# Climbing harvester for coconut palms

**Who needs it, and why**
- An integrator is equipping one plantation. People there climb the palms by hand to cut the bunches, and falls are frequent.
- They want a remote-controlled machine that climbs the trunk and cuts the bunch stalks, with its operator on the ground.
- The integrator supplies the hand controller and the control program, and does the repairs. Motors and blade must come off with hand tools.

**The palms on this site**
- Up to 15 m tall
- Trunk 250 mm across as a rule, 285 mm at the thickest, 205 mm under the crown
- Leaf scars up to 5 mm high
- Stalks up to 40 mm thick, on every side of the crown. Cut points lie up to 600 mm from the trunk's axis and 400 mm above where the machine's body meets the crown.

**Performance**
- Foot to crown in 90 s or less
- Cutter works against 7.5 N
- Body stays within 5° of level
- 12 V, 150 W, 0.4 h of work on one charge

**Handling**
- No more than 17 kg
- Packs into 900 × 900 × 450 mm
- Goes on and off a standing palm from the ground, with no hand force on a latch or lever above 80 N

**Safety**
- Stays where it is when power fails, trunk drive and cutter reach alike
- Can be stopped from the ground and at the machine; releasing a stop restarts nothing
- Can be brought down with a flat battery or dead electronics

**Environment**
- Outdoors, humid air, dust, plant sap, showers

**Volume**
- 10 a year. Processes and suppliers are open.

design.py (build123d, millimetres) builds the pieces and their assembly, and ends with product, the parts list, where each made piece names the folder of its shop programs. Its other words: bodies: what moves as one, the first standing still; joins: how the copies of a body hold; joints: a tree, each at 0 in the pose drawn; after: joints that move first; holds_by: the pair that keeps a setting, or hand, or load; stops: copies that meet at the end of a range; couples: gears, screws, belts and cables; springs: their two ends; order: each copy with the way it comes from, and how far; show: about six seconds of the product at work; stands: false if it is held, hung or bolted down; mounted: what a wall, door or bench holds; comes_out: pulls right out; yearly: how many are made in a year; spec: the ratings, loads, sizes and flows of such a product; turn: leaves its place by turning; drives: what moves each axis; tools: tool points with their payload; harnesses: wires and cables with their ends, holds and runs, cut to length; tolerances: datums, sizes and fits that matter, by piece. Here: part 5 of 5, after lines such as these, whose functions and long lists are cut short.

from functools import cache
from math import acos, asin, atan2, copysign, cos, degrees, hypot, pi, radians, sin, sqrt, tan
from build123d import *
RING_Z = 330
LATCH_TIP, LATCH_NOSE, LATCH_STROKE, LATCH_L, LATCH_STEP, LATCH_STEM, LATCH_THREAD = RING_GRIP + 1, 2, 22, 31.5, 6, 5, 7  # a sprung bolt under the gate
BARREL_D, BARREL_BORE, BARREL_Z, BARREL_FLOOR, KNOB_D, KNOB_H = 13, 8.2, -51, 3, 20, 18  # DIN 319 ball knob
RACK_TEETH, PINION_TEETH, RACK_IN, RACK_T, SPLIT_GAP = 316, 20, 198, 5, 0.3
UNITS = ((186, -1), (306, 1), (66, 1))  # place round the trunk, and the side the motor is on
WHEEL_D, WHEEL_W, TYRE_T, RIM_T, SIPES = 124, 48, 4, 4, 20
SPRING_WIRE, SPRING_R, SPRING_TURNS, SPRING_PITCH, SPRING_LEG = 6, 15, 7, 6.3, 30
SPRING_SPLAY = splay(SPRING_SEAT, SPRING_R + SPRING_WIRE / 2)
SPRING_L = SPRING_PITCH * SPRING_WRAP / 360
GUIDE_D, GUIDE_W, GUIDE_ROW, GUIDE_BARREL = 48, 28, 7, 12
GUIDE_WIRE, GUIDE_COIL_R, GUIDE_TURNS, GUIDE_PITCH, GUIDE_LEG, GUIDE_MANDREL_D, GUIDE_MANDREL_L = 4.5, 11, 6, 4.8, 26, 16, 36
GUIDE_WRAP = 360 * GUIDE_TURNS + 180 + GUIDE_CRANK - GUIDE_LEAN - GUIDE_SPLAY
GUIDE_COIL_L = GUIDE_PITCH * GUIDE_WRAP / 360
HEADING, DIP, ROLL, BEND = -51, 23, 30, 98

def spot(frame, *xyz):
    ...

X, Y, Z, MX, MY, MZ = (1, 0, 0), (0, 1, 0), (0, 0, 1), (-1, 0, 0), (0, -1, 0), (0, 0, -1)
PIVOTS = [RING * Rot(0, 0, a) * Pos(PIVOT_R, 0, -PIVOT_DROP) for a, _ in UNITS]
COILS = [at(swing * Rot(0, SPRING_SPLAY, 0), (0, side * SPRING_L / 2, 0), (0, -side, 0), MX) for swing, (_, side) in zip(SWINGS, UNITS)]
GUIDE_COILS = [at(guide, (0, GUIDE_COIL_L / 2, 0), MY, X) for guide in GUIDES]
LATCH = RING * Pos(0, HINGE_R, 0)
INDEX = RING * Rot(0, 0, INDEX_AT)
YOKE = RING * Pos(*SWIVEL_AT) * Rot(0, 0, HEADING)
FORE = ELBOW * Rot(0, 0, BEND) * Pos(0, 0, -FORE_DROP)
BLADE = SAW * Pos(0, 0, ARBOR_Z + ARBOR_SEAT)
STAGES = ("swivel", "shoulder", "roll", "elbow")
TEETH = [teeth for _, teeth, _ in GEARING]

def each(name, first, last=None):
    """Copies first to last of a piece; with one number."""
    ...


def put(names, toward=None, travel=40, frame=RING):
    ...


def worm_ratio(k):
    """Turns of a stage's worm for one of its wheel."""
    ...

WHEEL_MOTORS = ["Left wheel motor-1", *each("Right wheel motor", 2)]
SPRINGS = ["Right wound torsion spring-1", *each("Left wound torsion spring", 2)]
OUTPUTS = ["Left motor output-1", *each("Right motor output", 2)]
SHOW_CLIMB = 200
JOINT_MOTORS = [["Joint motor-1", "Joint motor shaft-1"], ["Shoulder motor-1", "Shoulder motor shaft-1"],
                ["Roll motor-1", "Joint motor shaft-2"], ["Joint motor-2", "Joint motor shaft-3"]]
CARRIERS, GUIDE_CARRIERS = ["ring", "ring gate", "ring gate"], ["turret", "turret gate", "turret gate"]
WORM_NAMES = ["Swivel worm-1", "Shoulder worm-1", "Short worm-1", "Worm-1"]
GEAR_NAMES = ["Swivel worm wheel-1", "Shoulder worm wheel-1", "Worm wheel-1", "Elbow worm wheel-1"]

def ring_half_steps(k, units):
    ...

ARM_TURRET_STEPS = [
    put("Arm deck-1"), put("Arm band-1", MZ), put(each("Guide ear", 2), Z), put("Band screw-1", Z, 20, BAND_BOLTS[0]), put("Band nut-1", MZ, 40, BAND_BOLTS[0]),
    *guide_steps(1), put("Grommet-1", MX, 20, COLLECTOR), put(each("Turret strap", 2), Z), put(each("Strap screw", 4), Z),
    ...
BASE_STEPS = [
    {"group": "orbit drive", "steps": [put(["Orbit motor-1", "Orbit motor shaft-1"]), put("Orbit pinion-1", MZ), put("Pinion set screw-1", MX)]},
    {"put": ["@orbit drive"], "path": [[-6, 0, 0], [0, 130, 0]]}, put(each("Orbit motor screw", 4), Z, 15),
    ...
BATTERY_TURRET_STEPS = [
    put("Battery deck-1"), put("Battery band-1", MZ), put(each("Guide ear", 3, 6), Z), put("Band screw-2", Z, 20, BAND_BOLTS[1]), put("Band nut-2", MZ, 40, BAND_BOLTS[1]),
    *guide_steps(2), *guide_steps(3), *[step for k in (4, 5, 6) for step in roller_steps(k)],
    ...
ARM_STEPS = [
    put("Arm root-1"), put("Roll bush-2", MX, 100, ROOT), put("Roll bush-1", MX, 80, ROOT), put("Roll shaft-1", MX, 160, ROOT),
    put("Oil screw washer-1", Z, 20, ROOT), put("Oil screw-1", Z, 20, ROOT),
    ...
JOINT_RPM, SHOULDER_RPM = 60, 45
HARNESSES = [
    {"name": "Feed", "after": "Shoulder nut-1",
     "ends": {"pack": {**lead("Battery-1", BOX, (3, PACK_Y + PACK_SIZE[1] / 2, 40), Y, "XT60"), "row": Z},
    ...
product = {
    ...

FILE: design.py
    "couples": [
        {"follows": "turret gate", "drive": "ring gate", "ratio": 1, "between": ["Gate keeper-1", "Rack half-2"]},
        *[{"follows": f"roller {k}", "drive": "orbit", "between": [f"Roller-{k}", f"Rack half-{1 if k < 4 else 2}"], "friction": True} for k in range(1, 7)],
        {"follows": "orbit pinion", "drive": "orbit", "ratio": RACK_TEETH / PINION_TEETH, "between": ["Orbit pinion-1", "Rack half-1"]},  # each half in turn
        *[{"follows": f"{stage} worm", "drive": stage, "ratio": worm_ratio(k), "between": [WORM_NAMES[k], GEAR_NAMES[k]]} for k, stage in enumerate(STAGES)]],
    "springs": [*[{"copy": SPRINGS[k], "from": [CARRIERS[k], spot(PIVOTS[k] * Rot(0, -SPRING_SPLAY, 0), SPRING_LEG, -side * SPRING_L / 2, SPRING_R)],
                   "to": [f"swing arm {k + 1}", spot(COILS[k], SPRING_R, side * SPRING_LEG, 0)]} for k, (_, side) in enumerate(UNITS)],
                *[{"copy": f"Guide torsion spring-{k}", "from": [GUIDE_CARRIERS[k - 1], spot(coil, GUIDE_COIL_R, -GUIDE_LEG, 0)],
                   "to": [f"guide arm {k}", spot(coil * Rot(0, 0, GUIDE_WRAP), GUIDE_COIL_R, GUIDE_LEG, GUIDE_COIL_L)]} for k, coil in enumerate(GUIDE_COILS, 1)],
                {"copy": "Latch spring-1", "from": ["ring gate", spot(LATCH, 0, 0, BARREL_Z + BARREL_FLOOR)], "to": ["ring latch", spot(LATCH, 0, 0, LATCH_TIP - LATCH_L)]}],
    # The worms hold by friction alone; shoulder, roll and elbow still lack the brakes that they need. All four meshes and the steadies run in PTFE grease; the ratings count on
    # no more than 28% efficiency. The bridges limit the current to the peaks, which only a collision reaches: at most 57 MPa in the
    # shoulder's glass-filled teeth. Nothing moves at switch-on. The arm is stowed folded, where its four home switches confirm the counts;
    # in any other pose the stored counts hold, and the operator can jog each axis to its switch. The arm is held while the wheels run.
    "drives": [
        *[{"joint": f"wheel {k}", "by": [WHEEL_MOTORS[k - 1], OUTPUTS[k - 1]], "rated": 3.5, "peak": 10, "speed": 210} for k in (1, 2, 3)],
        {"joint": "orbit", "by": ["Orbit motor-1", "Orbit motor shaft-1"], "rated": 14, "peak": 28, "speed": 11},
        *[{"joint": stage, "by": JOINT_MOTORS[k], "rated": rated, "peak": 1.6 * rated, "speed": round(6 * rpm / TEETH[k])}
          for k, (stage, rated, rpm) in enumerate(zip(STAGES, (5.5, 12, 3.5, 3.5), (JOINT_RPM, SHOULDER_RPM, JOINT_RPM, JOINT_RPM)))],
        {"joint": "saw", "by": ["Saw motor-1", "Saw motor shaft-1"], "rated": 0.32, "peak": 0.6, "speed": 18000}],
    "tools": [{"on": "Saw blade-1", "at": spot(BLADE), "payload_kg": 0.75}],  # it carries nothing: this is the 7.5 N with which the cut pushes back
    # Rails, from the 11.1 V pack through its 25 A fuse and harness Feed (AWG12) to main relay K1 on the power board:
    #   +12V_WHEELS  20 A fuse: shunt, half bridges U2 to U4 > Collector > slip ring > Rail bridge, Wheel 1 to 3 > three wheel motors, 4 A each;
    #                           relays K2 (up) and K3 (down) switch their common. The controller holds the shunt's current to 22 A,
    #                           and the tilt sensor's reading to what it was at the foot; the operator trims that on a bent trunk
    #   +12V_SAW     15 A fuse: relay K4 > Arm (AWG14) > saw motor, 12 A: 133 W in, 100 W at the blade
    #   +12V_ARM    7.5 A fuse: Link > bridges U1 to U5 on the control board > Orbit, Base (swivel) and Arm (shoulder, roll, elbow);
    #                           1.9 A peak for the orbit, 1.4 for the shoulder, 0.85 for the swivel, 0.7 for roll and elbow
    #   +3V3        0.5 A converter, fed ahead of K1: controller, radio, tilt sensor, five encoders and five home switches (Orbit, Base, Arm)
    # Two diodes hold the saw off while a wheel relay is on, so the feed carries 18 A without end.
    # The stop button (Feed) and the line to the ground (Ground stop) lie in series with K1's coil: either cuts every drive, and drops
    # the holding relay K5, so that only a start button, on the box or at the line's end, brings them back. The stop button is also the main switch.
    # With K2 and K3 off, the wheels lie on the blue line (Rescue): 12 V on its lower end brings the robot down, past pack, fuses and controller.
    "harnesses": HARNESSES,
    "order": [
        put("Trunk-1"),
        {"group": "left half", "steps": [
            *ring_half_steps(1, [1]), put("Cable clip-3", MZ), put("Index block-1", X, 30, INDEX), put("Index magnet-1", X, 20, INDEX),
            {"group": "arm turret", "steps": ARM_TURRET_STEPS}, {"put": ["@arm turret"], "turn": {"at": [0, 0, RING_Z], "axis": Z, "angle": 180}, "from": X, "travel": 200},
            *BASE_STEPS]},
        put("@left half", (-1, -0.4, 0), 500),
        {"group": "right half", "steps": [*ring_half_steps(2, [2, 3]), {"group": "battery turret", "steps": BATTERY_TURRET_STEPS},
                                          {"put": ["@battery turret"], "turn": {"at": [0, 0, RING_Z], "axis": Z, "angle": 180}, "from": MX, "travel": 200}]},
        put("@right half", X, 500), put(["Ring hinge pin-1"], Z, 30), put("Turret hinge pin-1", Z, 30), put(each("Hinge clip", 2), MY, 20),
        put("Latch spring-1", Z, 130), put("Latch bolt-1", Z, 140), put("Latch knob-1", MZ, 20), put("Latch pin-1", Z),
        {"group": "arm", "steps": ARM_STEPS}, put("@arm", Z, 150), put(each("Shoulder thrust washer", 2), MX, 45, YOKE),
        put("Shoulder pin-1", Y, 70, YOKE), put("Shoulder washer-1", MY, 30, YOKE),
        put("Shoulder nut-1", MY, 30, YOKE), put("Lid gasket-1", Z), put("Battery lid-1", Z), put(each("Lid screw", 4), Z),
        put("Saw blade-1", Z, 30, FORE), put("Blade flange-1", Z, 30, FORE), put("Blade screw-1", Z, 30, FORE)],
    "show": [{"move": {"climb": SHOW_CLIMB, **{f"{name} {k}": degrees(2 * SHOW_CLIMB / d) for name, d in (("wheel", WHEEL_D), ("guide roller", GUIDE_D)) for k in (1, 2, 3)}},
              "seconds": 1.4},
             {"move": {"shoulder": 25, "elbow": -60}, "seconds": 0.8},
             {"move": {"orbit": 101, "swivel": -25, "elbow": -80}, "seconds": 1.2},
             {"move": {"swivel": 0, "roll": 90 - ROLL, "shoulder": 70}, "seconds": 1.2},
             {"move": {"saw": 2880, "elbow": -6}, "seconds": 1.4, "steady": True},
             {"move": {"saw": 4320, "elbow": -50}, "seconds": 0.7, "steady": True}],
    "tolerances": {"together": [["Yoke block", "Swivel shaft"], ["Swivel worm wheel", "Swivel shaft"], ["Worm wheel", "Roll shaft"], ["Roll plug", "Roll shaft"],
                                ["Arm root", "Shoulder worm wheel"], ["Yoke post", "Yoke block"], ["Shoulder motor plate", "Yoke block"], ["Worm steady", "Yoke block"],
                                ["Elbow tongue", "End plug"], ["Elbow tongue", "Upper arm"], ["Upper arm", "End plug"]]},
    "stands": False, "mounted": ["Trunk-1"],
    "spec": {"grams": 13000, "volts": 12, "watts": 150, "run_hours": 0.4, "use": "outdoor"},
}
